**Remote-control tracked lawn mower for hire**

**Who and why**
- Hire firms rent it to contractors and councils who cut banks, ditches and rough verges.
- A person on a steep bank can slip under a mower. Here the operator stands clear and steers by radio.
- Hirers are untrained. They hit stumps and posts, drop off kerbs and leave the machine dirty.

**What it must do**
- Cut 550 mm wide.
- Set the cutting height from the handset over 130 mm of travel, down to 25 mm or lower, with 50 N of wet clippings on the deck.
- Work on banks of 40°: across, up and down.
- Drive at 2.5 km/h or more, also up such a bank.
- Work a full day away from the mains.

**Limits**
- At most 1.0 m wide, for gates, and 1.05 m long, for a shared trailer.
- At most 160 kg.
- 24 V electrics, to suit the depots' chargers.

**Hard use**
- Take a full-speed run into a post, and a drop off a kerb onto one wheel.
- After a blade strike, be back at work within half an hour, with hand tools.
- Stand rain and hosing down between hires.

**Safety**
- ISO 5395 for rotary mowers, including blade tips at no more than 96.5 m/s.
- Blades and tracks stop on command, on loss of signal and before the machine tips.

**Business**
- 400 machines a year.
- Works cost at most €5,000. Special tooling for our own parts at most €15,000 in all.
- We are a mid-sized machinery builder with our own cutting, bending, welding, machining and painting. Foundries, forges, moulders, press shops, rubber firms, platers, electronics assemblers and the drive trade supply us.

**Design reasoning**

**What the bank and the hirer ask**

I aim at 142 kg, which is 1,390 N. Up a 40° bank the weight pulls back with 1,390 × sin 40° = 893 N, and soft grass adds about 107 N, so the tracks must push 1,000 N. A run into a post at 0.8 m/s brings 142 × 0.8² / 2 = 45 J. If post, bumper and tracks together give 15 mm, that puts 3 kN on the bumper on average, and 6 kN at the peak if they give like springs. For the kerb I put three times the weight on one wheel, 4.2 kN.

**Power for a day without a socket**

Heavy cutting takes about 13 N m at 3,000 rpm, or 4.1 kW. One hour on lead-acid batteries (40 Wh/kg) would need 100 kg of them, which breaks the mass limit. Lithium would fit, but it strains the cost and still needs a charger on site.

So a 4.5 kW vertical-shaft petrol engine turns the blades directly and belts a 28 V, 25 A generator. Two 12 V, 20 Ah batteries feed the tracks. Electric tracks steer by speed difference alone, with no hydraulics. Brushed motors and lead-acid batteries keep the cost down.

**Where the deck goes**

A deck ahead of the tracks would add its 572 mm to a 930 mm track, far over 1.05 m. It therefore hangs between the tracks. The blades sweep 550 mm, the rim leaves them 8 mm a side, and 14 mm separates the rim from each track. That puts 600 mm between tracks of 150 mm, so the machine is 900 mm wide. The price is 175 mm on each side that isn't cut.

If the engine stayed on the chassis, its drive would have to follow 130 mm of deck travel. I mount engine and generator on the deck and lift them too, about 42 kg in all.

**Lifting four corners with two actuators**

Two upright actuators beside the deck would let it pitch, and four cost twice as much. Instead, one 1,200 N actuator a side pushes a tie bar that turns two bell cranks, and hangers join the cranks to the deck's corners. Two 25 mm chromed posts in plain bronze bushes keep the deck upright.

Near the top, each newton lifted takes about 2.75 N of thrust. Deck and clippings weigh 460 N, so each actuator gives 460 × 2.75 / 2 = 630 N before friction. The leaning hangers also push the deck along the machine with 460 × tan 60° = 800 N, or 400 N on each bush. A stump against the deck can add half of the full grip of 1,390 N, which makes 1.1 kN in all. A ball bush of this size is rated at 980 N, hence the bronze. Its friction costs thrust: at a coefficient of 0.2, each actuator's 630 N becomes 630 / (1 − 0.2 × tan 60°) = 964 N of its 1,200 N, and more if the posts tilt and bind. The actuators' screws lock themselves, so a dead battery doesn't drop the deck.

**Torque at the sprockets**

Fourteen teeth at 40 mm give a pitch radius of 89 mm. The climb needs 1,000 / 2 × 0.089 = 45 N m a side. A 500 W motor with a 35:1 planetary gearhead is rated at 50 N m. At 86 rpm it drives 0.8 m/s, or 2.9 km/h. Its 4 N m brake holds 140 N m at the sprocket.

Each in-line unit reaches 292 mm inward from its flange. Two fit end to end behind the deck with 98 mm between them, so they add nothing to the width.

Three rollers a side spread the load over 472 mm: 1,390 / (2 × 472 × 150) = 0.01 N/mm², light enough for wet turf.

**Why it climbs backwards**

I estimate the centre of mass at 133 mm behind the crankshaft and 232 mm up. The rear rollers stand at 275 mm, so nose up the machine tips at atan(142 / 232) = 31°. Nose down, the front rollers at −197 mm give 55°. Steep banks are therefore climbed in reverse. A tilt sensor refuses drive that lifts the nose past 22° and stops engine and tracks at 27°.

**A frame from one tube**

Rails, nose, cross tube and legs are 30 x 30 x 2 mm S235 tube, sawn and welded. The legs lean out 12° to folded 4 mm track beams. On a 40° bank the downhill track carries 810 N square to the slope and 680 N along it. At the rail that leaves 680 × 316 − 810 × 109 = 127 N m. The rear leg, nearer the centre of mass, takes two thirds of it, about 47 MPa. The bumper is bolted on with four M8, so a bent one is replaced without welding.

At 400 a year the tooling limit rules out a pressed deck. A laser-cut top with a rolled rim needs no die. Folded parts keep to bends that a press brake can reach.

**One wheel, sixteen halves**

One wheel design serves all eight places, so 6,400 halves are needed a year. That number justifies a forging die where nothing else does. Each C45 half is turned on its joint face, tread and bearing seat in one chucking. Two halves are riveted over an axle with two sealed 6203 bearings.

**Blades that give way**

A rigid bar would pass every stump to the crankshaft. Two 42CrMo4 blades swing on hardened bushes instead, held out by their own speed. If the carrier itself is stopped, two M6 class 4.8 bolts at 28 mm radius shear: 2 × 5.1 kN × 0.028 m = 285 N m. The centre screw also clamps the carrier, and that friction adds to the figure, so its tightening torque must be worked out. A centre bush then keeps the carrier on the shaft. Tip speed is 314 rad/s × 0.275 m = 86 m/s.

**Leads, and what stops what**

Engine and generator leads share a conduit that bows with the deck. Gear motors, engine and generator have keyed plugs. Leads are tied behind their grommets, so a pull doesn't reach the terminals. The power button cuts one control rail, and contactor, track brakes, ignition and the magnet that holds off the engine's brake drop with it.

**Assembly and repair**

Frame and box are welded and coated first, then wheels and gear motors go in. The deck is completed on the bench, the chassis is lowered over it, and guides, cranks and actuators follow. The tracks are levered over slackened idlers. Batteries, boards and lid come last. Sheared bolts and blades are changed from below; to reach the belt, the blade carrier and then a tray with four nuts come off.

**Check against the brief**

- Cut 550 mm: met.
- Height travel 130 mm, with 50 N of clippings: travel met, from 20 to 150 mm; lifting to be tested for friction in the plain bushes. Only 0.3 mm of actuator stroke is left at the top and 0.4 mm at the bottom, so the eyes are welded in a jig. Below 46 mm the skirt trails on the ground, and at 20 mm the rim is only 7 mm above it, so the lowest settings suit flat ground only.
- 40° banks: stable across, where it tips at atan(375 / 232) = 58°, and nose down, at 55°. Nose-up climbing is missed, at 22°. Will the buyer accept reversing up? If not, the rear rollers must stand 232 × tan 49° = 267 mm behind the centre of mass, on longer tracks, to keep today's 9° between the working limit and tipping. With the sprockets moved back by the same 267 − 142 = 125 mm, the machine would be 930 + 125 = 1,055 mm long, so the tracks' front ends must move back too; the 55° nose down leaves room for that. Grip and the engine's oil supply at 40° are to be tested.
- Speed: met by calculation, 2.9 km/h against 2.5, also reversing up the bank, which takes 45 of the 50 N m a side.
- A day without mains: to be tested. A full climb draws about 45 A against the generator's 25 A; the batteries cover the rest. At full output the generator takes about 0.9 kW of the 4.1 kW that the engine is rated for at 3,000 rpm, which leaves 3.2 kW for the blades, so heavy grass on a climb must be cut more slowly. At 4.1 kW and 0.4 kg/kWh the engine burns about 2.2 l an hour, so its 1.5 l tank lasts 40 minutes. A 20 l can goes out with each machine, enough for nine hours.
- Size: met, 900 x 930 mm of 1,000 x 1,050. Mass: met, 142 kg of 160. 24 V: met.
- Post and kerb: not yet met for a stump, a kerb or a post near the bumper's ends, otherwise to be tested. On an end roller the kerb's 4.2 kN bends the nearest leg with 4,200 × 109 = 458 N m, about 250 MPa, and S235 yields at 235. The legs need thicker walls, and the rails must be checked for twist. A post 125 mm outside a bumper stub bends the tube with 3,000 × 125 = 375 N m, about 490 MPa, so the ends need stays to the frame. If a full-speed blow puts 3 kN on the deck, each bush takes 3 / 2 + 0.4 = 1.9 kN. The bronze bears that, at 1,900 / (25 × 59) = 1.3 N/mm², but the posts' feet may not. With the deck at its lowest, the posts end 217 mm below the bushes, which can put 1.9 × 217 = 412 N m on each foot. Its M10 bolt sits 12.5 mm from the edge on which the post tips, so it must hold 412 / 12.5 = 33 kN, and its proof load is 34 kN. A 6 kN peak would ask 59 kN of it, and it fails. A stump that gives less than 15 mm strikes harder still. Feet with a wider hold, and posts to match, must be worked out for that blow.
- Half-hour repair: to be tested.
- Rain and hosing: to be tested. Bare, the fan grille and vent would take a jet straight into the box, so each has a folded hood that is open below. Its lip hangs 21 mm below the slots and 34 mm out from the wall. A jet square to the wall must rise by more than atan(21 / 34) = 31° to reach them, and the track is in its way. One that slants in from behind has up to 92 mm to rise in, so atan(21 / 92) = 13° is enough, and the 2 mm gaps under the hood's eaves let some spray in. The test must cover both. The hood's mouth of 95 × 32 = 3,040 mm² is larger than the vent's 2,600 mm² of slots, so the fan can still cool the box; its temperature is to be measured in the same test. Two 6 mm holes drain what gets in. Splash-proof actuators wouldn't stand the hose, so these are IP65.
- ISO 5395: tip speed met at 3,000 rpm, 86 m/s; thrown objects and the blades' stopping time to be tested. At 3,600 rpm the tips would reach 377 × 0.275 = 104 m/s, so the engine is ordered with its governor sealed at 3,000 rpm. There is no clutch, so the blades turn until the engine stops. A spring therefore brakes its flywheel whenever the ignition is cut, and a magnet holds that brake off only while the ignition is on. The posts' feet, the legs, the bumper's ends and the buyer's answer on reversing up hold up the release; the model below has neither stronger feet, legs and bumper nor longer tracks.
- Stops: to be tested; the controller's program is still to be written.
- Works cost and tooling: not costed; both must be priced against €5,000 and €15,000 before release, the forging die included.

design.py (build123d, millimetres) builds the pieces and their assembly, and ends with product, the parts list, where each made piece names the folder of its shop programs. Its other words: bodies: what moves as one, the first standing still; joins: how the copies of a body hold; joints: a tree, each at 0 in the pose drawn; loops: pins that close a linkage; couples: gears, screws, belts and cables; cables: drawn only; order: each copy with the way it comes from, and how far; show: about six seconds of the product at work; yearly: how many are made in a year; spec: the ratings, loads, sizes and flows of such a product; drives: what moves each axis; tools: tool points with their payload. Part 1 of 4:

FILE: design.py
"""Remote-control tracked slope mower, 550 mm cut. x to the rear, y to the right, z up; the crankshaft stands on x = y = 0."""
import math

from build123d import *


SIDES = (-1, 1)  # left, right
LOW = (Align.CENTER, Align.CENTER, Align.MIN)
HIGH = (Align.CENTER, Align.CENTER, Align.MAX)
PLATE, BRACKET, SHEET, SKIN = 6, 4, 2, 1.5  # steel thicknesses
CLEAR = {3: 3.4, 4: 4.5, 5: 5.5, 6: 6.6, 8: 9, 10: 11}  # clearance holes
PITCH = {3: 0.5, 4: 0.7, 5: 0.8, 6: 1, 8: 1.25, 10: 1.5, 12: 1.75}
PIN_PLAY = 0.25  # of a pin in a laser-cut hole
SHAFT_PLAY = 0.02  # of a keyed shaft or a spigot in its H7 bore
CLINCH_HOLE = 8.7  # for a clinch nut M6

# Tracks and wheels
TRACK_Y, TRACK_W, BELT_T, LUG_H, HORN_H = 375, 150, 9, 11, 18
LINKS, TRACK_PITCH, LUGS, BOW, BOW_R, STRIP_W = 51, 40, 34, 14, 220, 20
WHEEL_D, WHEEL_RIM, WHEEL_WEB, WHEEL_W, WHEEL_LIP = 105, 22, 16, 56, 3
ROLLER_X, ROLLER_STEP, ROLLER_Z = 39, 236, WHEEL_D / 2 + BELT_T + LUG_H
IDLER = (-349, 202)  # where a new track is taut
SPROCKET = (402, 198)
TEETH, TOOTH_H, DISC_T, CHEEK_R, CHEEK_T = 14, 7, 10, 80, 5
ROOT_R = TEETH * TRACK_PITCH / (2 * math.pi) - BELT_T / 2  # the track's cords run on the pitch circle
POCKET_W, HORN_GAP = DISC_T + 2, WHEEL_RIM + 2
WINDOWS, WINDOW_D, WINDOW_R = 5, 38, 50
HUB_D, HUB_IN, HUB_OUT = 44, 27, 13  # sprocket hub, to each side of the track's middle
BEARING_BORE, BEARING_D, BEARING_W = 17, 40, 12  # 6203
AXLE_COLLAR, AXLE_TAP, RIVET_R, RIVET_D = 22, 19, 41, 5
BEAM_W, BEAM_TOP, BEAM_FRONT, BEAM_REAR = 76, 143, -206, 322
STACK_PLAY = 0.3  # a side, for the wheel to go in; the screws draw the open cheeks onto it
AXLE_SPAN = BEAM_W - 2 * (BRACKET + STACK_PLAY)
SLEEVE, SLEEVE_X, SLEEVE_L, SLEEVE_END_T = 35, -205, 150, 12
ARM_Z, FORK_TILT, FORK_REACH, TENSION = BEAM_TOP + SLEEVE / 2, 25, 66, 35
ARM_END = SLEEVE_X + SLEEVE_L - TENSION
MOTOR_Y, MOTOR_PLATE_T, MOTOR_PCD, MOTOR_PILOT, DRIVE_SHAFT = 341, 10, 100, 60, 20

# Frame
TUBE, TUBE_WALL, TUBE_R = 30, 2, 4
RAIL_Y, RAIL_Z, NOSE_X, NOSE_ANGLE, CORNER_X = 251, 331, -286, 50, -207
RAIL_OUT, RAIL_IN, RAIL_TOP = RAIL_Y + TUBE / 2, RAIL_Y - TUBE / 2, RAIL_Z + TUBE / 2
CORNER_L = (CORNER_X - NOSE_X) / math.cos(math.radians(NOSE_ANGLE))
NOSE_Y = RAIL_Y - CORNER_L * math.sin(math.radians(NOSE_ANGLE))
RAIL_HOLES, RAIL_HOLE_D = (-97, 47), 10
DRAIN_D, RAIL_DRAIN, CROSS_DRAIN, CORNER_HOLES, CORNER_HOLE_D = 7, 306, 194, (62, 96), 4
CRUSH_D, CRUSH_HOLE, CRUSH_L = 16, 16.5, TUBE - TUBE_WALL  # sleeves that back the wall under the bolts' heads
LEG_X, LEG_TILT, LEG_L, LEG_TOP = (-186, 283), 12, 250, (RAIL_OUT + 2.5, RAIL_TOP - 2)
GUSSET_H, GUSSET_RISE = 45, 40  # on the beam's cheek, and further up the leg
BUMPER_D, BUMPER_WALL, BUMPER_BEND, BUMPER_X, BUMPER_Y, BUMPER_WING, BUMPER_ANGLE = 25, 2, 50, -355, 292, 172, 55
HOOP_Y, HOOP_H, HOOP_ANGLE = 188, 136, 62
STUB_Y, STUB_W, STUB_H, STUB_DROP, FOOT_BOLT = 101, 25, 20, 8, 25
BUMPER_Z = RAIL_Z - STUB_DROP

# Lift
PIVOT_X, PIVOT_D, PIN_D, EYE_PIN = (-141, 137), 12, 8, 6
UPPER_ARM, UPPER_ANGLE, LOWER_ARM, LOWER_ANGLE = 74, 124, 115, -21
UPPER = (UPPER_ARM * math.cos(math.radians(UPPER_ANGLE)), UPPER_ARM * math.sin(math.radians(UPPER_ANGLE)))
LOWER = (LOWER_ARM * math.cos(math.radians(LOWER_ANGLE)), LOWER_ARM * math.sin(math.radians(LOWER_ANGLE)))
CRANK_Y, BOSS_L, PIVOT_BOSS, TIE_BOSS, CRANK_PIN_D = 273, 17, 22, 16, 16
PIVOT_Y = RAIL_OUT + 10  # middle of the pivot boss
TIE_W, TIE_RISE, TIE_GAP, TIE_MITRE, TIE_Z = 20, 4, 21, 40, RAIL_Z + UPPER[1]
HANGER_L, HANGER_LEAN, HANGER_W, LUG_Y = 125, 57.5, 20, 238
HANGER_Y = LUG_Y + PLATE + 0.5
HANGER = (-HANGER_L * math.sin(math.radians(HANGER_LEAN)), -HANGER_L * math.cos(math.radians(HANGER_LEAN)))
LUG_Z = RAIL_Z + LOWER[1] + HANGER[1]
EYE_SPACER, REAR_EYE, ROD_EYE = 10, (203, 456), (-17, TIE_Z + 52)
ACTUATOR_Y = RAIL_Y + EYE_SPACER / 2
CLOSED, STROKE = 160, 65
EYE_SPAN = math.dist(REAR_EYE, ROD_EYE)
ACTUATOR_TILT = math.degrees(math.atan2(REAR_EYE[1] - ROD_EYE[1], REAR_EYE[0] - ROD_EYE[0]))
CLEVIS_T, ROD_BRACKET_Y, ROD_BRACKET_W, UPRIGHT_W, UPRIGHT_WEB = 3, RAIL_Y + EYE_SPACER, 37, 36, -15
UPRIGHT_SLOT, SLOT_SCREW = (19, -50), 9
ROD_BRACKET_BASE = TIE_Z + TIE_RISE + TUBE / 2 - ROD_EYE[1]
POST_Y, POST_D, POST_TOP, FOOT_H, FOOT_SEAT = 197, 25, 513, 8, 4
PAD, PAD_T, POST_HOLE = (140, 110), 5, 13  # pads under the posts; the wide holes let the posts be set to their guides
GUIDE_Z, GUIDE_T, GUIDE_BOLT, GUIDE_R, BUSH_D, BUSH_L, BUSH_FLANGE, BUSH_PCD = 354, 5, 23, 36, 40, 51, 62, 51

# Deck
DECK_Z, DECK_T, DECK_R, RIM_H = 200, 3, 286, 72
UNDER_DECK = DECK_Z - DECK_T
SKIRT_T, SKIRT_H, SKIRT_ANGLE, SKIRT_STEP, SKIRT_BOLTS, SKIRT_DROP, SLIT_H, SLIT_W = 4, 108, 94, 13.5, 7, 24, 58, 3
ENGINE_PCD, ENGINE_PILOT, CRANKSHAFT = 203, 50, 25
CUT_D, BLADE_Z, BLADE_T, BLADE_W, BLADE_PIVOT = 550, 138, 4, 50, 155
BLADE_STEP, STEP_FROM, STEP_ANGLE, BLADE_BEND = 4, 30, 8, 10  # the edge steps down below the pivot's head
BEVEL, BEVEL_FROM, BEVEL_LAND = 25, 63, 0.5
JOURNAL_D, BLADE_PLAY, BUSH_SPIGOT = 22, 0.4, 14  # a blade's pivot
CARRIER_Z = BLADE_Z + BLADE_STEP + BLADE_T + BLADE_PLAY
HUB_Z, BLADE_HUB_D, SHEAR_BOLT, PILOT_L = CARRIER_Z + PLATE, 72, 28, 5
INLET_H, OUTLET_H, OUTLET_ANGLE = UNDER_DECK - BLADE_Z + 5, 25, 48  # what is left of the rim behind the skirt and at the rear
DEFLECTOR_X, DEFLECTOR_Y = 338, 150
SHOULDER_Z, GROOVE_Z, PULLEY_W = DECK_Z - 6, DECK_Z - 14, 16
CRANK_END = HUB_Z + PILOT_L + 1.5
DRIVE_PULLEY, DRIVEN_PULLEY, V_PITCH, V_RISE, V_DEPTH = 100, 56, 8.5, 2, 9  # ISO 4183 section Z, pitch diameters
PULLEY_Z, PULLEY_TOP, PULLEY_BOSS, PULLEY_SUNK = GROOVE_Z - PULLEY_W / 2, DECK_Z + 4, 30, 9
GENERATOR_X, GENERATOR_R, GENERATOR_EAR, GENERATOR_SHAFT = 217, 50, 76, 17
GENERATOR_END = PULLEY_Z + PULLEY_SUNK + 1.5
SLACK_OFF, TAKE_UP, JACK_Z, JACK_T = 23, 14, 12, 8  # the generator's travel to ISO 155, and its jack screw
JACK_X = GENERATOR_X - GENERATOR_R - SLACK_OFF - JACK_T
TRAY_X, TRAY_Y, TRAY_Z, TRAY_TABS, TAB_W = (-62, 270), 60, PULLEY_Z - 5, (-20, 150), 24  # belt guard
TRAY_STUDS = [(x, s * (TRAY_Y + 13)) for x in TRAY_TABS for s in SIDES]
COVER_FRONT, COVER_LEG, COVER_REAR, COVER_Y, COVER_TOP = 147, 245, 303, 131, 397
COVER_APRON, THROTTLE, THROTTLE_W, THROTTLE_LEAN = 70, (212, 364), 32, 35
CONDUIT_HOLE = (262, 364)
SPARE_HOLE = (103, -192)  # closed by a bolt
COVER_SCREWS = [(185, -COVER_Y - 12), (275, -COVER_Y - 12), (275, COVER_Y + 12), (COVER_REAR + 11, -80), (COVER_REAR + 11, 80)]

# Control box
BOX_X, BOX_REAR, BOX_FLOOR, BOX_TOP, BOX_Y, SLOPE_X, SLOPE_Z = 355, 490, 250, 493, 285, 428, 438
FLOOR_Z, GUARD_X, GUARD_Y = BOX_FLOOR + SHEET, BOX_REAR + 18, 270
LID_LINE = [(BOX_X - SKIN, BOX_TOP - 12), (BOX_X - SKIN, BOX_TOP), (SLOPE_X, BOX_TOP), (BOX_REAR, SLOPE_Z), (BOX_REAR, BOX_FLOOR + 6)]
SLOPE = math.degrees(math.atan2(BOX_TOP - SLOPE_Z, BOX_REAR - SLOPE_X))
PANEL_HOLE, POWER_Y, LAMP_Y, SELECTOR_Y, METER_Y, METER = 22.3, -211, -139, -66, 18, (26, 52)
LID_SCREWS, LID_SCREW_Z = (-252, 0, 252), 268
SEAL_W, SEAL_T, SEAL_FITTED, LEDGE_W = 10, 3, 2, 12  # under the lid's ends
WEEP, WEEP_D = (474, 276), 6  # in the floor's rear corners, for water that the fan's grille and the vent let in
LEAD_Y, LEAD_Z, CONDUIT, MOTOR_LEAD, AERIAL, AERIAL_SLEEVE = 260, 462, (242, 286), (466, 248), (-58, 436), 10
GROMMET, BLIND_GROMMET = (24, 15, 27, 3), (8, 5, 11, 1.5)  # hole, bore, flange, lip
LEAD_D, MOTOR_LEAD_D, CONDUIT_D, BATTERY_LEAD_D = 6, 10, 15, 7.5
WALL_HOLE, WALL_STUDS = (33, 449), [(-62, 391), (25, 420), (249, 416)]  # spare, for a lamp's lead and for lead clips
FAN, FAN_PITCH, VENT, VENT_SIDE, VENT_PITCH, SOCKET, SOCKET_SCREW = (411, 386), 71.5, (424, 395), 92, 80, (420, 466), 21
HOOD_W, HOOD_OUT, HOOD_TOP, HOOD_FOOT = 98, 34, -8, -95  # over the fan's grille and the vent; heights from its screws
BATTERY = (77, 181, 167)  # 12 V 20 Ah
BATTERY_X = BOX_X + 2 * SHEET + BATTERY[0] / 2
FOAM_W, FOAM_T, FOAM_FITTED, FOAM_DROP = 30, 10, 7, 40  # lines the strap
STRAP_X, STRAP_Y, STRAP_STUD = 410, BATTERY[1] + FOAM_FITTED, 203
PANEL_X, PANEL_Z, PANEL_STUDS = BATTERY_X + BATTERY[0] / 2, 338, (-150, 0, 150)
DRIVER_Y, DRIVER_HOLES, BOARD_Y, BOARD, BOARD_HOLES, STANDOFF = 105, (142, 64), -108, (140, 90), (130, 80), 10
SWITCHGEAR_X, SWITCHGEAR_Y, SWITCHGEAR_STUD = 406, 248, 34
FUSE_BLOCK, FUSE_STUD = (-209, 400), 34  # on the front wall
FUSE_STUDS = [(FUSE_BLOCK[0], FUSE_BLOCK[1] + s * FUSE_STUD) for s in SIDES]
DIODE, DIODE_STUD = (FUSE_BLOCK[0], 295), 15  # SOT-227, on the front wall
DIODE_STUDS = [(DIODE[0] + s * DIODE_STUD, DIODE[1]) for s in SIDES]
FLOOR_STUDS = ([(STRAP_X, s * STRAP_STUD) for s in SIDES] + [(PANEL_X + 19, y) for y in PANEL_STUDS]
               + [(SWITCHGEAR_X + e * SWITCHGEAR_STUD, s * SWITCHGEAR_Y) for s in SIDES for e in SIDES])
PLUGS = {"supply": (-50, 32), "left actuator": (-32, 34), "right actuator": (-14, 34), "engine": (8, 34), "fan": (30, 34), "panel": (47, 34),
         "left brake": (60, 21), "right brake": (60, 7), "driver": (62, -8), "receiver": (62, -23)}  # on the relay board
RADIO = (217, -15)


# ---------------------------------------------------------------- outlines

def polar(r, degrees):
    return r * math.cos(math.radians(degrees)), r * math.sin(math.radians(degrees))


def corners_of(width, height):
    return [(a * width / 2, b * height / 2) for a in SIDES for b in SIDES]


def upward(edges):
    face = Face(Wire(edges))
    return face if face.normal_at().Z > 0 else -face


def rounded(*corners):
    """A polygon whose corners (x, y, radius) are rounded."""
    points, runs = [Vector(c[0], c[1]) for c in corners], []
    for k, corner in enumerate(corners):
        here, r = points[k], corner[2] if len(corner) > 2 else 0
        a, b = (points[k - 1] - here).normalized(), (points[(k + 1) % len(points)] - here).normalized()
        half = math.radians(a.get_angle(b)) / 2
        reach = r / math.tan(half)
        runs.append((here + a * reach, here + (a + b).normalized() * (r / math.sin(half) - r) if r else None, here + b * reach))
    edges = []
    for (start, middle, end), following in zip(runs, runs[1:] + runs[:1]):
        if middle is not None:
            edges.append(Edge.make_three_point_arc(start, middle, end))
        if (following[0] - end).length > 1e-6:
            edges.append(Edge.make_line(end, following[0]))
    return upward(edges)


def oblong(width, height, r):
    return rounded(*[(a * width / 2, b * height / 2, r) for a, b in ((-1, -1), (1, -1), (1, 1), (-1, 1))])


def wrap_edges(*circles):
    """A band drawn anticlockwise round circles (x, y, radius); it begins with the first circle's arc."""
    normals = [math.degrees(math.atan2(b[1] - a[1], b[0] - a[0]) - math.acos((a[2] - b[2]) / math.dist(a[:2], b[:2])))
               for a, b in zip(circles, circles[1:] + circles[:1])]
    on = lambda circle, angle: Vector(circle[:2]) + Vector(polar(circle[2], angle))
    edges = []
    for k, circle in enumerate(circles):
        enter, turn = normals[k - 1], (normals[k] - normals[k - 1]) % 360
        if circle[2]:
            edges.append(Edge.make_three_point_arc(on(circle, enter), on(circle, enter + turn / 2), on(circle, enter + turn)))
        edges.append(Edge.make_line(on(circle, normals[k]), on(circles[(k + 1) % len(circles)], normals[k])))
    return edges


def wrap(*circles):
    return upward(wrap_edges(*circles))


def beside(line, distance):
    """The open line moved to its left."""
    ways = [(Vector(b) - Vector(a)).normalized() for a, b in zip(line, line[1:])]
    lefts = [Vector(-w.Y, w.X) for w in [ways[0], *ways, ways[-1]]]
    return [tuple(Vector(p) + (m + n) * (distance / (1 + m.dot(n))))[:2] for p, m, n in zip(line, lefts, lefts[1:])]


def folded(line, t, r=None):
    """Section of folded sheet that lies to the left of the line; the inside radius is r, or one thickness."""
    r = r or t
    turns = [0] + [(Vector(b) - Vector(a)).cross(Vector(c) - Vector(b)).Z for a, b, c in zip(line, line[1:], line[2:])] + [0]
    near = [(*p, turn and (r + t if turn > 0 else r)) for p, turn in zip(line, turns)]
    far = [(*p, turn and (r if turn > 0 else r + t)) for p, turn in zip(beside(line, t), turns)]
    return rounded(*near, *far[::-1])


def channel(width, depth):
    return [(-width / 2, depth), (-width / 2, 0), (width / 2, 0), (width / 2, depth)]


def turned(profile):
    """A solid of revolution about z from (radius, z) points."""
    with BuildPart() as part:
        with BuildSketch(Plane.XZ):
            add(rounded(*profile))
        revolve(axis=Axis.Z)
    return part.part


def ring(bore, outside, length, edge=0):
    """Profile of a plain ring from z = 0, its edges broken."""
    a, b = bore / 2, outside / 2
    if not edge:
        return [(a, 0), (b, 0), (b, length), (a, length)]
    return [(a + edge, 0), (b - edge, 0), (b, edge), (b, length - edge), (b - edge, length), (a + edge, length), (a, length - edge), (a, edge)]


def square_tube(start, end, mitres=(0, 0), width=TUBE, height=TUBE, r=TUBE_R):
    """Tube along x; a mitre moves its end by tan(mitre) x y."""
    a, b = (math.tan(math.radians(m)) * width for m in mitres)
    with BuildPart() as tube:
        with BuildSketch(Plane.YZ.offset(start - width)):
            RectangleRounded(width, height, r)
            RectangleRounded(width - 2 * TUBE_WALL, height - 2 * TUBE_WALL, r - TUBE_WALL, mode=Mode.SUBTRACT)
        extrude(amount=end - start + 2 * width)
        with BuildSketch():
            Polygon((start - a, -width), (end - b, -width), (end + b, width), (start + a, width), align=None)
        extrude(amount=height, both=True, mode=Mode.INTERSECT)
    return tube.part


def bent_tube(points):
    with BuildPart() as tube:
        with BuildLine() as path:
            FilletPolyline(*points, radius=BUMPER_BEND)
        with BuildSketch(Plane(points[0], z_dir=Vector(points[1]) - Vector(points[0]))):
            Circle(BUMPER_D / 2)
            Circle(BUMPER_D / 2 - BUMPER_WALL, mode=Mode.SUBTRACT)
        sweep(path=path.line)
    return tube.part


def flat(outline, t, holes=()):
    """A laser-cut plate about z = 0, with round holes (x, y, d)."""
    with BuildPart() as plate:
        with BuildSketch():
            add(outline)
            for x, y, d in holes:
                with Locations((x, y)):
                    Circle(d / 2, mode=Mode.SUBTRACT)
        extrude(amount=t / 2, both=True)
    return plate.part


# ---------------------------------------------------------------- frame

PIVOT_HOLE, RAIL_BOLTS = PIVOT_D + 0.2, [s * GUIDE_BOLT for s in SIDES]
NOSE_BOLTS = [s * STUB_Y + e * FOOT_BOLT for s in SIDES for e in SIDES]
RAIL_MITRE, NOSE_MITRE = NOSE_ANGLE / 2, (90 - NOSE_ANGLE) / 2


def sleeved_holes(xs):
    """Across a tube along x: the bolt's head lies at +y, the sleeve goes in from -y."""
    return [place * Solid.make_cylinder(d / 2, depth) for place in [Pos(x, -TUBE / 2, 0) * Rot(-90, 0, 0) for x in xs] for d, depth in ((CLEAR[8], TUBE), (CRUSH_HOLE, TUBE / 2))]


def make_rail():
    with BuildPart() as rail:
        add(square_tube(CORNER_X, BOX_X, (-RAIL_MITRE, 0)))
        add(sleeved_holes(RAIL_BOLTS), mode=Mode.SUBTRACT)
        with Locations([(x, 0, 0) for x in PIVOT_X]):
            Cylinder(PIVOT_HOLE / 2, TUBE, rotation=(90, 0, 0), mode=Mode.SUBTRACT)
        with Locations([(x, 0, 0) for x in RAIL_HOLES]):
            Cylinder(RAIL_HOLE_D / 2, TUBE, mode=Mode.SUBTRACT)
        with Locations((RAIL_DRAIN, 0, 0)):
            Cylinder(DRAIN_D / 2, TUBE, mode=Mode.SUBTRACT)
    return rail.part


def make_nose_corner():
    with BuildPart() as corner:
        add(square_tube(0, CORNER_L, (RAIL_MITRE, -NOSE_MITRE)))
        with Locations([(x, 0, 0) for x in CORNER_HOLES]):
            Cylinder(CORNER_HOLE_D / 2, TUBE, mode=Mode.SUBTRACT)
    return corner.part


def make_nose_bar():
    with BuildPart() as bar:
        add(square_tube(-NOSE_Y, NOSE_Y, (NOSE_MITRE, -NOSE_MITRE)))
        add(sleeved_holes(NOSE_BOLTS), mode=Mode.SUBTRACT)
    return bar.part


def make_crush_sleeve():
    return turned(ring(CLEAR[8], CRUSH_D, CRUSH_L))


def make_cross_tube():
    with BuildPart() as tube:
        add(square_tube(-RAIL_IN, RAIL_IN))
        with Locations([(s * CROSS_DRAIN, 0, 0) for s in SIDES]):
            Cylinder(DRAIN_D / 2, TUBE, mode=Mode.SUBTRACT)
    return tube.part


def on_leg(y, z):
    """A point of the right leg in its own plane: x runs down the leg from its top, y outward from its axis."""
    sin, cos = math.sin(math.radians(LEG_TILT)), math.cos(math.radians(LEG_TILT))
    y, z = y - LEG_TOP[0], z - LEG_TOP[1]
    return y * sin - z * cos, y * cos + z * sin + TUBE / 2


NOTCH_R, NOTCH_Z, BEAM_IN = 5.5, RAIL_Z - TUBE / 2 - 1, TRACK_Y - BEAM_W / 2


def make_leg():
    with BuildPart() as leg:
        add(square_tube(0, LEG_L))
        with BuildSketch():  # a notch for the rail
            add(rounded((*on_leg(RAIL_OUT, NOTCH_Z), NOTCH_R), on_leg(RAIL_OUT, RAIL_TOP + 20), on_leg(RAIL_IN - 20, RAIL_TOP + 20), on_leg(RAIL_IN - 20, NOTCH_Z)))
        extrude(amount=TUBE, both=True, mode=Mode.SUBTRACT)
    return leg.part


GUSSET_Z = BEAM_TOP - 2 * BRACKET  # where the cheek's flat begins


def make_leg_gusset():
    """Origin on the beam's cheek; it laps the side of the leg."""
    tilt = math.radians(LEG_TILT)
    lap = lambda inset, z: (LEG_TOP[0] + (LEG_TOP[1] - GUSSET_Z - z) * math.tan(tilt) - inset / math.cos(tilt) - BEAM_IN, z, 3)
    return flat(rounded((0, -GUSSET_H), (0, 0), lap(8, GUSSET_RISE), lap(22, GUSSET_RISE), lap(22, 10 - GUSSET_H)), BRACKET)


def make_track_beam():
    """Origin: the middle of the web's top, above the crankshaft's x."""
    axle, hem, crown = ROLLER_Z - BEAM_TOP, -86, -54
    scallops = [corner for x in (ROLLER_X - ROLLER_STEP / 2, ROLLER_X + ROLLER_STEP / 2) for corner in ((x - 66, hem, 40), (x, crown + 18, 62), (x + 66, hem, 40))]
    with BuildPart() as beam:
        with BuildSketch(Plane.YZ):
            add(folded(channel(BEAM_W, hem - 5)[::-1], BRACKET))
        extrude(amount=BEAM_REAR + 50, both=True)
        with BuildSketch(Plane.XZ):
            add(rounded((BEAM_FRONT, 5), (BEAM_FRONT, -20), (BEAM_FRONT - 13, hem, 20), *scallops, (BEAM_REAR + 14, hem, 42), (BEAM_REAR, -20), (BEAM_REAR, 5)))
            with Locations([(ROLLER_X + k * ROLLER_STEP, axle) for k in (-1, 0, 1)]):
                Circle(CLEAR[10] / 2, mode=Mode.SUBTRACT)
        extrude(amount=BEAM_W, both=True, mode=Mode.INTERSECT)
    return beam.part


MOTOR_BOLTS = [polar(MOTOR_PCD / 2, 45 + 90 * k) for k in range(4)]


def make_motor_plate():
    front, foot, rear = 250 - SPROCKET[0], BEAM_TOP - SPROCKET[1], 62
    with BuildSketch() as outline:  # round about the shaft and falling to the front, inside the track's horns
        add(wrap((0, 0, rear), (front + 20, 15, 20), (front, -rear, 0)))
        with Locations((0, foot)):
            Rectangle(-3 * front, rear, align=(Align.CENTER, Align.MAX), mode=Mode.SUBTRACT)
    return flat(outline.sketch, MOTOR_PLATE_T, [(0, 0, MOTOR_PILOT + 0.4)] + [(*p, CLEAR[8]) for p in MOTOR_BOLTS])


def make_tension_sleeve():
    return square_tube(0, SLEEVE_L, width=SLEEVE, height=SLEEVE)


def make_sleeve_end():
    return flat(rounded(*[(*polar(SLEEVE / math.sqrt(2), 45 + 90 * k), TUBE_R) for k in range(4)]), SLEEVE_END_T, [(0, 0, 12)])


# The idler arm runs from its mitre on the fork's web, at x = 0, to the rear.
ARM_X = IDLER[0] + (FORK_REACH - (IDLER[1] - ARM_Z) * math.sin(math.radians(FORK_TILT))) / math.cos(math.radians(FORK_TILT))


def make_idler_arm():
    return square_tube(0, ARM_END - ARM_X, (FORK_TILT, 0))


def make_arm_plug():  # the tension screw bears on it
    side = TUBE - 2 * TUBE_WALL - 0.3
    return flat(rounded(*[(*polar(side / math.sqrt(2), 45 + 90 * k), 2.5) for k in range(4)]), PLATE)


def make_idler_fork():
    """Origin on the axle; the web lies toward +x."""
    top, bottom, neck = 20, -42, FORK_REACH - 12
    with BuildPart() as fork:
        with BuildSketch():
            add(folded([(-30, -BEAM_W / 2), (FORK_REACH, -BEAM_W / 2), (FORK_REACH, BEAM_W / 2), (-30, BEAM_W / 2)], BRACKET))
        extrude(amount=50, both=True)
        with BuildSketch(Plane.XZ):
            add(wrap((0, 0, 20), (neck, bottom, 0), (FORK_REACH + 5, bottom, 0), (FORK_REACH + 5, top, 0), (neck, top, 0)))
            add(rounded((18, -18, 6), (46, -28, 6), (46, 11, 6), (18, 11, 6)), mode=Mode.SUBTRACT)
            Circle(CLEAR[10] / 2, mode=Mode.SUBTRACT)
        extrude(amount=BEAM_W, both=True, mode=Mode.INTERSECT)
    return fork.part


WING = polar(BUMPER_WING, BUMPER_ANGLE)
BUMPER_PATH = [(WING[1], -BUMPER_Y - WING[0], 0), (0, -BUMPER_Y, 0), (0, BUMPER_Y, 0), (WING[1], BUMPER_Y + WING[0], 0)]
HOOP_TOP_Y = HOOP_Y - HOOP_H / math.tan(math.radians(HOOP_ANGLE))
HOOP_PATH = [(-HOOP_Y, 0), (-HOOP_TOP_Y, HOOP_H), (HOOP_TOP_Y, HOOP_H), (HOOP_Y, 0)]
STUB_L = NOSE_X - TUBE / 2 - BRACKET - BUMPER_X


def make_bumper():
    return bent_tube(BUMPER_PATH)


def make_hoop():
    with BuildPart() as hoop:
        add(bent_tube([(*p, 0) for p in HOOP_PATH]))
        Cylinder(BUMPER_D / 2 + 0.03, 3 * HOOP_Y, rotation=(0, 90, 0), mode=Mode.SUBTRACT)  # coped to the bumper
    return hoop.part


def make_hoop_plate():
    inset = BUMPER_D / 2 + 0.05
    foot, left, right, _ = beside(HOOP_PATH, -inset)
    x = -foot[0] - (inset - foot[1]) / math.tan(math.radians(HOOP_ANGLE))
    return flat(rounded((-x, inset, 3), (x, inset, 3), (*right, BUMPER_BEND - inset), (*left, BUMPER_BEND - inset)), SHEET)


def make_bumper_stub():
    return flat(rounded((8.5, -STUB_H / 2), (STUB_L, STUB_DROP - STUB_H / 2), (STUB_L, STUB_DROP + STUB_H / 2), (8.5, STUB_H / 2)), STUB_W, [(0, 0, BUMPER_D + 0.1)])


def make_bumper_foot():
    return flat(oblong(76, TUBE, 4), BRACKET, [(s * FOOT_BOLT, 0, CLEAR[8]) for s in SIDES])


# ---------------------------------------------------------------- wheels and tracks

SEAT_Z, LIP_Z, SEAT_R = WHEEL_W / 2 - WHEEL_LIP - BEARING_W, WHEEL_W / 2 - WHEEL_LIP, BEARING_D / 2 - 0.01
WHEEL_FACE = [(24, WHEEL_W / 2, 1.5), (24.5, 22.5, 3), (29, 22.5, 1.5), (30, 12.5, 3), (36, WHEEL_WEB / 2, 3), (47, WHEEL_WEB / 2, 3),
              (WHEEL_D / 2 - 3, WHEEL_RIM / 2, 1.5), (WHEEL_D / 2 - 1, WHEEL_RIM / 2, 1.5)]  # as forged
WHEEL_TREAD = [(WHEEL_D / 2, WHEEL_RIM / 2 - 1), (WHEEL_D / 2, 0.3), (WHEEL_D / 2 - 0.3, 0)]
WHEEL_BORE = [(SEAT_R + 1, 0), (SEAT_R + 0.3, 0.7), (SEAT_R + 0.3, SEAT_Z - 2), (SEAT_R, SEAT_Z - 1), (SEAT_R, LIP_Z), (17.5, LIP_Z), (17.5, WHEEL_W / 2)]  # N7 seat
AXLE_END = AXLE_SPAN / 2 - 0.3  # short of the cheeks, so that the screws clamp the inner rings
JOURNAL_R = BEARING_BORE / 2 - 0.01  # the inner rings slide on
AXLE_OUTSIDE = [(JOURNAL_R - 0.8, AXLE_END), (JOURNAL_R, AXLE_END - 0.8), (JOURNAL_R, SEAT_Z), (AXLE_COLLAR / 2, SEAT_Z)]
SPACER = ring(2 * JOURNAL_R - 0.04, 24, AXLE_SPAN / 2 - LIP_Z, 0.8)  # pressed on, so that the wheel goes in as one
RIVETS = [polar(RIVET_R, 45 + 90 * k) for k in range(4)]


def mirrored(half):
    return half + [(r, -z) for r, z in half[::-1]]


def make_wheel_half():
    """Joint face on z = 0. The bearing is pressed in from there, and two halves are riveted over the axle."""
    with BuildPart() as half:
        add(turned(WHEEL_FACE + WHEEL_TREAD + WHEEL_BORE))
        with Locations(RIVETS):
            Cylinder(RIVET_D / 2 + 0.05, WHEEL_RIM, mode=Mode.SUBTRACT)
    return half.part


def make_axle():
    with BuildPart() as axle:
        add(turned([(0, AXLE_END), *mirrored(AXLE_OUTSIDE), (0, -AXLE_END)]))
        with Locations(Plane.XY.offset(AXLE_END), Plane(origin=(0, 0, -AXLE_END), z_dir=(0, 0, -1))):
            Cylinder(5, AXLE_TAP, align=HIGH, mode=Mode.SUBTRACT)
            Cylinder(4.25, AXLE_TAP + 4, align=HIGH, mode=Mode.SUBTRACT)
    return axle.part


def make_axle_spacer():
    return turned(SPACER)


def sprocket_holes():
    return [(0, 0, HUB_D + 0.3)] + [(*polar(WINDOW_R, 360 / WINDOWS * k), WINDOW_D) for k in range(WINDOWS)]


def make_sprocket_disc():
    with BuildSketch() as outline:
        Circle(ROOT_R)
        with PolarLocations(0, TEETH):
            add(rounded((ROOT_R - 3, -10), (ROOT_R + TOOTH_H, -6, 2), (ROOT_R + TOOTH_H, 6, 2), (ROOT_R - 3, 10)))
    return flat(outline.sketch, DISC_T, sprocket_holes())


def make_sprocket_cheek():
    with BuildSketch() as outline:
        Circle(CHEEK_R)
    return flat(outline.sketch, CHEEK_T, sprocket_holes())


KEYS = {DRIVE_SHAFT: (6, 6, 32, 3.5, 2.8), CRANKSHAFT: (8, 7, 28, 4, 3.3), GENERATOR_SHAFT: (5, 5, 14, 3, 2.3)}  # DIN 6885: width, height, length, depth in shaft and hub
SPROCKET_HUB = ring(DRIVE_SHAFT, HUB_D, HUB_IN + HUB_OUT, 0.5)


def keyed(profile, bore):
    width, _, _, _, depth = KEYS[bore]
    with BuildPart() as hub:
        add(turned(profile))
        Box(bore / 2 + depth, width, 200, align=(Align.MIN, Align.CENTER, Align.CENTER), mode=Mode.SUBTRACT)
    return hub.part


def make_sprocket_hub():
    return keyed(SPROCKET_HUB, DRIVE_SHAFT)


def track_line(outward):
    r = WHEEL_D / 2 + outward
    idler, first = Vector(IDLER), Vector(ROLLER_X - ROLLER_STEP, ROLLER_Z)
    bow = (idler + first) / 2 + (first - idler).normalized().rotate(Axis.Z, 90) * (BOW_R - BOW - WHEEL_D / 2)  # the stiff band bows out below the idler
    return wrap_edges((*SPROCKET, ROOT_R + outward), (*IDLER, r), (bow.X, bow.Y, BOW_R + outward), (first.X, first.Y, r), (ROLLER_X + ROLLER_STEP, ROLLER_Z, r))


def along_track(count, phase):
    """Evenly spaced places on the cord line, from the middle of the sprocket's wrap: x along, z outward."""
    edges = track_line(BELT_T / 2)
    length = sum(edge.length for edge in edges)
    for k in range(count):
        run = (edges[0].length / 2 + (k + phase) * length / count) % length
        for edge in edges:
            if run <= edge.length:
                way = edge % (run / edge.length)
                yield Plane(edge @ (run / edge.length), x_dir=way, z_dir=(way.Y, -way.X, 0)).location
                break
            run -= edge.length


def tapered(bottom, top, z0, z1):
    return Solid.make_loft([Wire.make_polygon([(*p, z) for p in points]) for points, z in ((bottom, z0), (top, z1))], ruled=True)


def make_track():
    """Drawn in the plane of its run. Two staggered rows of stepped lugs outside, two rows of guide horns inside, pockets for the teeth between the cores."""
    both = lambda half: half + [(x, -y) for x, y in half[::-1]]
    lug = tapered(both([(-19, 14), (-8, 19), (-8, 32), (17, 32), (17, 9), (7, 5)]), both([(-14, 10), (-3, 15), (-3, 26), (11, 26), (11, 13), (1, 8)]), 1, BELT_T / 2 + LUG_H)
    foot = HORN_GAP / 2
    horns = [tapered([(-13, s * foot), (13, s * foot), (13, s * 28), (-13, s * 28)], [(-7, s * 15), (7, s * 15), (7, s * 22), (-7, s * 22)], -2, -BELT_T / 2 - HORN_H) for s in SIDES]
    pocket, ground = Solid.make_box(23, POCKET_W, BELT_T + 3, Plane((-11.5, -POCKET_W / 2, -BELT_T))), Solid.make_box(2000, 10, 2 * TRACK_W, Plane((-1000, -10, -TRACK_W)))
    lugs = [(place * Pos(0, s * 40) * lug).cut(ground) for s in SIDES for place in along_track(LUGS, s / 4)]  # they flatten on the ground
    with BuildPart() as track:
        with BuildSketch():
            add(upward(track_line(BELT_T)))
            add(upward(track_line(0)), mode=Mode.SUBTRACT)
        extrude(amount=TRACK_W / 2, both=True)
        fillet([edge for face in track.faces().filter_by(Plane.XY) for edge in face.edges()], 2.5)
        extrude(upward(track_line(BELT_T + 1.5)) - upward(track_line(BELT_T / 2)), amount=STRIP_W / 2, both=True)
        add([place * pocket for place in along_track(LINKS, 0)], mode=Mode.SUBTRACT, clean=False)
        add(lugs + [place * horn for horn in horns for place in along_track(LINKS, 0.5)], clean=False)
    return track.part


# Planetary gear motor with its brake: the flange's face is z = 0, the shaft points to +z
SHAFT_SHOULDER, SHAFT_END = TRACK_Y - HUB_IN - MOTOR_Y, TRACK_Y + HUB_OUT - MOTOR_Y - 1.5


def make_gearhead():
    with BuildPart() as head:
        with BuildSketch():
            RectangleRounded(92, 92, 12)
        extrude(amount=-16)
        Cylinder(42, 96, align=HIGH)
        Cylinder(MOTOR_PILOT / 2, 4, align=LOW)
        with Locations((0, 0, -96)):
            Cylinder(46, 10, align=LOW)
        with Locations((0, 0, 4)):
            Cylinder(12.55, 44, align=HIGH, mode=Mode.SUBTRACT)
        with Locations(MOTOR_BOLTS):
            Cylinder(4, 16, align=HIGH, mode=Mode.SUBTRACT)
    return head.part


PLUG, PLUG_SUNK = (22, 18, 30), 10  # a sealed plug's body, and how far it enters its socket
MOTOR_SOCKET = Pos(MOTOR_LEAD[0] - SPROCKET[0] - 8, 0, -190)


def plug_socket():
    """Mouth on z = 0; the rib's groove keys it."""
    with BuildPart() as socket:
        Box(PLUG[0] + 6, PLUG[1] + 6, 26, align=HIGH)
        add(make_plug(), mode=Mode.SUBTRACT)
    return socket.part


def make_plug():
    with BuildPart() as plug:
        with BuildSketch(Plane.XY.offset(-PLUG_SUNK)):
            RectangleRounded(*PLUG[:2], 4)
            with Locations((PLUG[0] / 2, 0)):
                Rectangle(3, 4)
        extrude(amount=PLUG[2])
    return plug.part


def make_drive_motor():
    with BuildPart() as motor:
        add(turned([(0, -96), (45, -96), (45, -232), (46, -232), (46, -252, 3), (0, -252)]))
        add(MOTOR_SOCKET * plug_socket())
    return motor.part


def make_motor_brake():
    return turned([(0, -252), (40, -252), (40, -292, 5), (0, -292)])


def keyed_shaft(d, collar, root, shoulder, end, tap, depth):
    """A bought unit's shaft along z, with its keyway toward +x and a tapped end."""
    width, _, length, sunk, _ = KEYS[d]
    way, r = math.copysign(1, end), (d - SHAFT_PLAY) / 2
    with BuildPart() as shaft:
        add(turned([(0, root), (collar / 2, root), (collar / 2, shoulder), (r, shoulder), (r, end - way * 0.8), (r - 0.8, end), (tap / 2, end), (tap / 2, end - way * depth), (0, end - way * depth)]))
        with BuildSketch(Plane.YZ.offset(d / 2 - sunk)):
            with Locations((0, (shoulder + end) / 2)):
                SlotOverall(length, width, rotation=90)
        extrude(amount=sunk, mode=Mode.SUBTRACT)
    return shaft.part


def make_drive_shaft():
    return keyed_shaft(DRIVE_SHAFT, 25, -40, SHAFT_SHOULDER, SHAFT_END, 10, 24)


# ---------------------------------------------------------------- lift

PIVOT_BOSS_RING, TIE_BOSS_RING = ring(PIVOT_D + 2, PIVOT_BOSS, BOSS_L, 0.4), ring(PIN_D + 2, TIE_BOSS, BOSS_L, 0.4)
CRANK_PIN_SHOULDER = HANGER_Y + PLATE / 2 + 0.2 - (CRANK_Y + PLATE / 2)
CRANK_PIN_HOLE, CRANK_PIN_END = CRANK_PIN_SHOULDER - 9.4, CRANK_PIN_SHOULDER - 14
CRANK_PIN = [(0, 3), (10, 3), (11, 2), (11, 0), (CRANK_PIN_D / 2, 0), (CRANK_PIN_D / 2, CRANK_PIN_SHOULDER), (PIN_D / 2, CRANK_PIN_SHOULDER), (PIN_D / 2, CRANK_PIN_END + 1), (PIN_D / 2 - 1, CRANK_PIN_END), (0, CRANK_PIN_END)]


def make_crank():
    with BuildSketch() as outline:
        add(wrap((0, 0, 21), (*UPPER, 13)))
        add(wrap((0, 0, 21), (*LOWER, 15)))
        fillet(outline.vertices().sort_by_distance(polar(21, (UPPER_ANGLE + LOWER_ANGLE) / 2))[0], 110)
    return flat(outline.sketch, PLATE, [(0, 0, PIVOT_BOSS + 0.2), (*UPPER, TIE_BOSS + 0.2), (*LOWER, CRANK_PIN_D + 0.2)])


def make_pivot_boss():
    return turned(PIVOT_BOSS_RING)


def make_tie_boss():
    return turned(TIE_BOSS_RING)


def make_crank_pin():
    with BuildPart() as pin:
        add(turned(CRANK_PIN))
        with Locations((0, 0, CRANK_PIN_HOLE)):
            Cylinder(1, PIN_D, rotation=(0, 90, 0), mode=Mode.SUBTRACT)
    return pin.part


TIE_HALF = (PIVOT_X[1] - PIVOT_X[0]) / 2 - TIE_GAP


def make_tie_bar():
    return square_tube(-TIE_HALF, TIE_HALF, (-TIE_MITRE, TIE_MITRE), TUBE, TIE_W)


def make_tie_ear():
    return flat(wrap((0, 0, 13), (52, -5, 3), (52, 12, 3)), BRACKET, [(0, 0, PIN_D + PIN_PLAY)])


def make_rod_bracket():
    """Origin on the pin."""
    base = ROD_BRACKET_BASE
    with BuildPart() as bracket:
        with BuildSketch(Plane.YZ):
            with Locations((0, base)):
                add(folded(channel(ROD_BRACKET_W, 20 - base), CLEVIS_T))
        extrude(amount=50, both=True)
        with BuildSketch(Plane.XZ):
            add(rounded((-42, base - 2), (10, base - 2), (10, 21, 10), (-42, base + 12)))
            Circle((EYE_PIN + PIN_PLAY) / 2, mode=Mode.SUBTRACT)
        extrude(amount=ROD_BRACKET_W, both=True, mode=Mode.INTERSECT)
    return bracket.part


def make_upright():
    """Origin on the pin; the web stands in front, the cheeks straddle the rail."""
    web, foot = UPRIGHT_WEB, RAIL_TOP - REAR_EYE[1]
    edge = web + 2 * CLEVIS_T + 0.5
    with BuildPart() as upright:
        with BuildSketch():
            add(folded([(45, UPRIGHT_W / 2), (web, UPRIGHT_W / 2), (web, -UPRIGHT_W / 2), (45, -UPRIGHT_W / 2)], CLEVIS_T))
        extrude(amount=130, both=True)
        with BuildSketch(Plane.XZ):
            add(rounded((web - 2, foot), (edge, foot), (edge, foot - 9, 2), (24, foot - 9, 2), (24, foot + 8, 10), (32, -62, 20), (32, -18, 15), (edge, 22, 9.5), (edge, -32), (web - 2, -32)))
            Circle((EYE_PIN + PIN_PLAY) / 2, mode=Mode.SUBTRACT)
            with Locations(UPRIGHT_SLOT):
                SlotOverall(30, 7, rotation=90, mode=Mode.SUBTRACT)
        extrude(amount=UPRIGHT_W, both=True, mode=Mode.INTERSECT)
    return upright.part


def make_hanger():
    return flat(wrap((0, 0, HANGER_W / 2), (HANGER_L, 0, HANGER_W / 2)), PLATE, [(x, 0, PIN_D + PIN_PLAY) for x in (0, HANGER_L)])


def make_deck_lug():
    return flat(wrap((0, 0, 11), (-15, DECK_Z - LUG_Z, 0), (15, DECK_Z - LUG_Z, 0)), PLATE, [(0, 0, PIN_D + PIN_PLAY)])


BUSH_SCREWS = [polar(BUSH_PCD / 2, 90 * k) for k in range(4)]


def make_guide_bracket():
    """Origin on the post's axis at the shelf's top; the leg lies toward +y."""
    leg, drop = RAIL_IN - POST_Y, RAIL_Z - GUIDE_Z
    with BuildPart() as bracket:
        with BuildSketch(Plane.YZ):
            add(folded([(leg, drop - 14), (leg, 0), (-GUIDE_R, 0)], GUIDE_T))
        extrude(amount=GUIDE_R, both=True)
        with BuildSketch():
            add(rounded((-GUIDE_R, leg + 5), (-GUIDE_R, -GUIDE_R, 30), (GUIDE_R, -GUIDE_R, 30), (GUIDE_R, leg + 5)))
            Circle(BUSH_D / 2 + 0.15, mode=Mode.SUBTRACT)
            with Locations(BUSH_SCREWS):
                Circle(2.5, mode=Mode.SUBTRACT)
        extrude(amount=50, both=True, mode=Mode.INTERSECT)
        with Locations([(s * GUIDE_BOLT, leg, drop) for s in SIDES]):
            Cylinder(CLEAR[8] / 2, 2 * GUIDE_T, rotation=(90, 0, 0), mode=Mode.SUBTRACT)
    return bracket.part


POST_L, POST_TAP = POST_TOP - DECK_Z - FOOT_H + FOOT_SEAT, 21
POST = [(0, 0), (POST_D / 2 - 0.8, 0), (POST_D / 2, 0.8), (POST_D / 2, POST_L - 0.8), (POST_D / 2 - 0.8, POST_L), (0, POST_L)]
POST_FOOT = [(5.5, 0), (20, 0), (20, 3), (16.5, FOOT_H), (POST_D / 2 + 0.05, FOOT_H), (POST_D / 2 + 0.05, FOOT_H - FOOT_SEAT), (5.5, FOOT_H - FOOT_SEAT)]


def make_post():
    with BuildPart() as post:
        add(turned(POST))
        Cylinder(5, POST_TAP, align=LOW, mode=Mode.SUBTRACT)
        Cylinder(4.25, POST_TAP + 4, align=LOW, mode=Mode.SUBTRACT)
        with Locations((0, 0, POST_L)):
            Cone(0, 2, 2, align=HIGH, mode=Mode.SUBTRACT)  # centre
    return post.part


def make_post_foot():
    return turned(POST_FOOT)


def make_post_pad():
    return flat(oblong(*PAD, 15), PAD_T, [(0, 0, POST_HOLE)])


# Linear actuator: origin on the rear pin, the rod toward -x, the motor above
def actuator_tube(grow=0):
    return rounded((-17 - grow, -19 - grow, 7), (17 + grow, -19 - grow, 7), (17 + grow, 15 + grow, 15), (-17 - grow, 15 + grow, 15))

def make_actuator_case():
    with BuildPart() as case:
        with BuildSketch(Plane.YZ.offset(-11)):
            add(rounded((-20, -20, 7), (20, -20, 7), (20, 55, 19.9), (-20, 55, 19.9)))
        extrude(amount=-23)
        fillet(case.faces().filter_by(Plane.YZ).edges(), 1.5)
        with BuildSketch(Plane.YZ.offset(-11)):
            RectangleRounded(18, 18, 5)
        extrude(amount=19)
        with BuildSketch(Plane.YZ.offset(-34)):
            add(actuator_tube())
        extrude(amount=-104)
        grooves = [point for z in (2, 5, 62) for point in ((18.3, z), (17.6, z), (17.6, z + 1), (18.3, z + 1))]
        add(Pos(-34, 0, 35) * Rot(0, -90, 0) * turned([(0, 0), (18.3, 0), *grooves, (18.3, 64), (19, 64), (19, 73, 1.5), (15, 73), (15, 72), (7, 72), (7, 75, 1), (0, 75)]))
        with Locations(Plane.YZ.offset(-105.5) * Pos(0, 35)):
            with PolarLocations(19, 4, 45):
                Box(3, 4, 5, mode=Mode.SUBTRACT)  # the end cap's stakes
        with Locations([(-40, s * 16, 12) for s in SIDES]):
            Box(12, 6, 8)
        with Locations((-41, 0, 12)):
            Cylinder(2.6, 41, rotation=(90, 0, 0))  # clip screws
        with Locations([(-35.5, s * 16, -14) for s in SIDES]):
            Cylinder(2.8, 3, rotation=(0, 90, 0))  # tube screws
        with Locations([(-11, y, z) for y, z in ((0, 49), (-14, -13), (14, -13))]):
            Cylinder(2.8, 1.2, rotation=(0, 90, 0))  # case screws
        with Locations((-22, 22, 38)):
            Cylinder(4, 12, rotation=(90, 0, 0))  # lead's sleeve
        with Locations([(-22, y, 38) for y in (21, 24, 27)]):
            Cylinder(5, 1.6, rotation=(90, 0, 0))
        with Locations((-95, 0, 0)):
            Cylinder(10.05, 100, rotation=(0, 90, 0), mode=Mode.SUBTRACT)
        Cylinder(3.2, 20, rotation=(90, 0, 0), mode=Mode.SUBTRACT)
    return case.part


def make_actuator_cap():
    with BuildPart() as cap:
        with BuildSketch(Plane.YZ.offset(-138)):
            add(actuator_tube(0.3))
            Circle(10.05, mode=Mode.SUBTRACT)
        extrude(amount=-9)
        chamfer(cap.faces().sort_by(Axis.X)[0].outer_wire().edges(), 2)
    return cap.part


def make_actuator_rod():
    with BuildPart() as rod:
        add(Rot(0, 90, 0) * turned([(0, -9), (9, -9), (10, -8), (10, 110), (0, 110)]))
        Cylinder(3.2, 22, rotation=(90, 0, 0), mode=Mode.SUBTRACT)
    return rod.part


# ---------------------------------------------------------------- deck

ENGINE_BOLTS = [polar(ENGINE_PCD / 2, 45 + 90 * k) for k in range(4)]
SKIRT_ANGLES = [SKIRT_STEP * (k - SKIRT_BOLTS // 2) for k in range(SKIRT_BOLTS)]
SLIT_ANGLES = [a + SKIRT_STEP / 2 for a in SKIRT_ANGLES[:-1]]


def make_deck_top():
    """Its rear edge is folded down, to catch what leaves the outlet."""
    bend, travel = DEFLECTOR_X - 2 * DECK_T, SLACK_OFF + TAKE_UP
    with BuildSketch() as outline:
        Circle(DECK_R)
        add(rounded((100, -258), (215, -258, 30), (COVER_REAR + 20, -DEFLECTOR_Y, 10), (bend, -DEFLECTOR_Y), (bend, DEFLECTOR_Y), (COVER_REAR + 20, DEFLECTOR_Y, 10), (215, 258, 30), (100, 258)))
        for y, width in ((0, PULLEY_BOSS + 4), (-GENERATOR_EAR, CLEAR[8]), (GENERATOR_EAR, CLEAR[8])):  # the generator slides
            with Locations((GENERATOR_X - SLACK_OFF + travel / 2, y)):
                SlotCenterToCenter(travel, width, mode=Mode.SUBTRACT)
    holes = ([(0, 0, ENGINE_PILOT + 0.4), (*SPARE_HOLE, CLEAR[8])] + [(*p, CLEAR[8]) for p in ENGINE_BOLTS]
             + [(0, s * POST_Y, POST_HOLE) for s in SIDES] + [(*p, CLINCH_HOLE) for p in COVER_SCREWS] + [(*p, 6) for p in TRAY_STUDS])
    with BuildPart() as top:
        add(flat(outline.sketch, DECK_T, holes))
        with BuildSketch(Plane.XZ):
            with Locations((0, -DECK_T / 2)):
                add(folded([(bend - 5, 0), (DEFLECTOR_X - DECK_T, 0), (DEFLECTOR_X - DECK_T, -INLET_H)], DECK_T))
        extrude(amount=DEFLECTOR_Y, both=True)
    return top.part


def skirt_holes(z):
    return [Rot(0, 0, a) * Pos(-DECK_R, 0, z) * Rot(0, 90, 0) for a in SKIRT_ANGLES]


RIM_OPENINGS = ((180, SKIRT_ANGLE, INLET_H), (0, OUTLET_ANGLE, OUTLET_H))  # middle, angle, depth of the rim


def make_deck_rim():
    """Origin at its top edge; the welded seam lies at the rear. Grass enters behind the skirt and leaves at the rear."""
    with BuildPart() as rim:
        Cylinder(DECK_R, RIM_H, align=HIGH)
        Cylinder(DECK_R - DECK_T, RIM_H, align=HIGH, mode=Mode.SUBTRACT)
        for middle, angle, depth in RIM_OPENINGS:
            with BuildSketch(Plane.XZ.rotated((0, 0, middle - angle / 2))):
                with Locations((DECK_R, -depth)):
                    Rectangle(4 * DECK_T, RIM_H, align=(Align.CENTER, Align.MAX))
            revolve(axis=Axis.Z, revolution_arc=angle, mode=Mode.SUBTRACT)
        with Locations(skirt_holes(DECK_T - SKIRT_DROP)):
            Cylinder(CLEAR[6] / 2, 12, mode=Mode.SUBTRACT)
    return rim.part


def make_skirt():
    with BuildPart() as skirt:
        with BuildSketch(Plane.XZ.rotated((0, 0, 180 - SKIRT_ANGLE / 2))):
            with Locations((DECK_R, 0)):
                Rectangle(SKIRT_T, SKIRT_H, align=(Align.MIN, Align.MAX))
        revolve(axis=Axis.Z, revolution_arc=SKIRT_ANGLE)
        with Locations(skirt_holes(-SKIRT_DROP)):
            Cylinder(CLEAR[6] / 2, 12, mode=Mode.SUBTRACT)
        with Locations([Rot(0, 0, a) * Pos(-DECK_R, 0, -SKIRT_H) for a in SLIT_ANGLES]):
            Box(12, SLIT_W, SLIT_H, align=LOW, mode=Mode.SUBTRACT)
    return skirt.part


def v_flank(pitch_d, above):
    """Half the width of a Z-section groove, so far above its pitch line: 34 degrees on pulleys to 80, else 38."""
    return V_PITCH / 2 + above * math.tan(math.radians(34 if pitch_d <= 80 else 38) / 2)


def v_groove(pitch_d, z):
    """Profile of the groove, upward."""
    r, mouth, root = pitch_d / 2 + V_RISE, v_flank(pitch_d, V_RISE), v_flank(pitch_d, V_RISE - V_DEPTH)
    return [(r, z - mouth), (r - V_DEPTH, z - root), (r - V_DEPTH, z + root), (r, z + mouth)]


def bore_of(d, start, end):
    return [(d / 2 + 0.5, end), (d / 2, end - 0.5), (d / 2, start + 0.5), (d / 2 + 0.5, start)]


HUB_L, HUB_GROOVE, HUB_R, HUB_TAP = SHOULDER_Z - HUB_Z, GROOVE_Z - HUB_Z, DRIVE_PULLEY / 2 + V_RISE, 13
PULLEY_L, PULLEY_R = PULLEY_TOP - PULLEY_Z, DRIVEN_PULLEY / 2 + V_RISE
BLADE_HUB = [(BLADE_HUB_D / 2 - 1, 0), (BLADE_HUB_D / 2, 1), (BLADE_HUB_D / 2, HUB_L - PULLEY_W), (HUB_R, HUB_L - PULLEY_W), *v_groove(DRIVE_PULLEY, HUB_GROOVE),
             (HUB_R, HUB_L - 0.5), (HUB_R - 0.5, HUB_L), *bore_of(CRANKSHAFT, 0, HUB_L)]
PULLEY = [(PULLEY_R - 0.5, 0), (PULLEY_R, 0.5), *v_groove(DRIVEN_PULLEY, PULLEY_W / 2), (PULLEY_R, PULLEY_W), (PULLEY_BOSS / 2, PULLEY_W), (PULLEY_BOSS / 2, PULLEY_L),
          *bore_of(GENERATOR_SHAFT, PULLEY_SUNK, PULLEY_L), (13, PULLEY_SUNK), (13, 0)]
SHEAR_BOLTS, BLADE_PIVOTS = [(0, s * SHEAR_BOLT) for s in SIDES], [(s * BLADE_PIVOT, 0) for s in SIDES]


def make_blade_hub():
    with BuildPart() as hub:
        add(keyed(BLADE_HUB, CRANKSHAFT))
        with Locations(SHEAR_BOLTS):
            Cylinder(3, HUB_TAP, align=LOW, mode=Mode.SUBTRACT)
            Cylinder(2.5, HUB_TAP + 4, align=LOW, mode=Mode.SUBTRACT)
    return hub.part


def make_generator_pulley():
    return keyed(PULLEY, GENERATOR_SHAFT)


def make_blade_carrier():
    """Two soft bolts drive it and shear in a strike; the centre bush then keeps it on the crankshaft."""
    outline = wrap((-BLADE_PIVOT, 0, 22), (0, 0, 42)) + wrap((BLADE_PIVOT, 0, 22), (0, 0, 42))
    return flat(outline, PLATE, [(0, 0, CRANKSHAFT)] + [(*p, CLEAR[6]) for p in SHEAR_BOLTS] + [(*p, BUSH_SPIGOT) for p in BLADE_PIVOTS])


# Both bushes have z = 0 at the carrier's underside, and their spigots stand in its reamed holes
PILOT_R, PILOT_TOP, SPIGOT_R = (CRANKSHAFT - SHAFT_PLAY) / 2 - 0.01, PLATE + PILOT_L, BUSH_SPIGOT / 2 - 0.04
CENTRE_SEAT, BUSH_HEAD, BUSH_FOOT = PILOT_TOP - 4, -BLADE_T - BLADE_PLAY, BLADE_Z - CARRIER_Z
CENTRE_BUSH = [(PILOT_R - 0.8, PILOT_TOP), (PILOT_R, PILOT_TOP - 0.8), (PILOT_R, 0), (20, 0), (20, -2), (19, -3), (8.5, -3), (8.5, CENTRE_SEAT), (5.25, CENTRE_SEAT), (5.25, PILOT_TOP)]
BLADE_BUSH = [(SPIGOT_R - 0.5, PLATE - 1), (SPIGOT_R, PLATE - 1.5), (SPIGOT_R, 0), (JOURNAL_D / 2, 0), (JOURNAL_D / 2, BUSH_HEAD), (17, BUSH_HEAD), (17, BUSH_FOOT + 1), (16, BUSH_FOOT),
              (11.3, BUSH_FOOT), (5.1, BUSH_FOOT + 6.2), (5.1, PLATE - 1)]


def make_centre_bush():
    return turned(CENTRE_BUSH)


def make_blade_bush():
    return turned(BLADE_BUSH)


BLADE_REACH = CUT_D / 2 - BLADE_PIVOT


def make_blade():
    """Origin on its pivot, the root's underside on z = 0; the edge at -y leads. It flies out at speed, and swings right round when it strikes."""
    run, low = (BLADE_T - BEVEL_LAND) / math.tan(math.radians(BEVEL)), STEP_FROM + BLADE_STEP / math.tan(math.radians(STEP_ANGLE))
    with BuildPart() as blade:
        with BuildSketch(Plane.XZ):
            add(folded([(-BLADE_W, 0), (STEP_FROM, 0), (low, -BLADE_STEP), (BLADE_REACH + 5, -BLADE_STEP)], BLADE_T, BLADE_BEND))
        extrude(amount=BLADE_W, both=True)
        with BuildSketch():
            add(wrap((0, 0, BLADE_W / 2), (2 * BLADE_REACH, 0, BLADE_W / 2)))
            Circle(BLADE_REACH, mode=Mode.INTERSECT)
            Circle((JOURNAL_D + PIN_PLAY) / 2, mode=Mode.SUBTRACT)
        extrude(amount=3 * BLADE_T, both=True, mode=Mode.INTERSECT)
        with BuildSketch(Plane.YZ.offset(BEVEL_FROM)):
            with Locations((-BLADE_W / 2, -BLADE_STEP)):
                Polygon((0, BEVEL_LAND), (run, BLADE_T), (0, BLADE_T), align=None)
        extrude(amount=BLADE_REACH, mode=Mode.SUBTRACT)
    return blade.part


def make_v_belt():
    """Drawn as it sits in the larger pulley."""
    top, bottom = v_flank(DRIVE_PULLEY, V_RISE), v_flank(DRIVE_PULLEY, V_RISE - 6)
    path = wrap_edges((0, 0, DRIVE_PULLEY / 2), (GENERATOR_X, 0, DRIVEN_PULLEY / 2))
    with BuildPart() as belt:
        with BuildSketch(Plane(path[0] @ 0, x_dir=(path[0] @ 0).normalized(), z_dir=path[0] % 0)):
            Polygon((V_RISE, -top), (V_RISE, top), (V_RISE - 6, bottom), (V_RISE - 6, -bottom), align=None)
        sweep(path=Wire(path))
    return belt.part
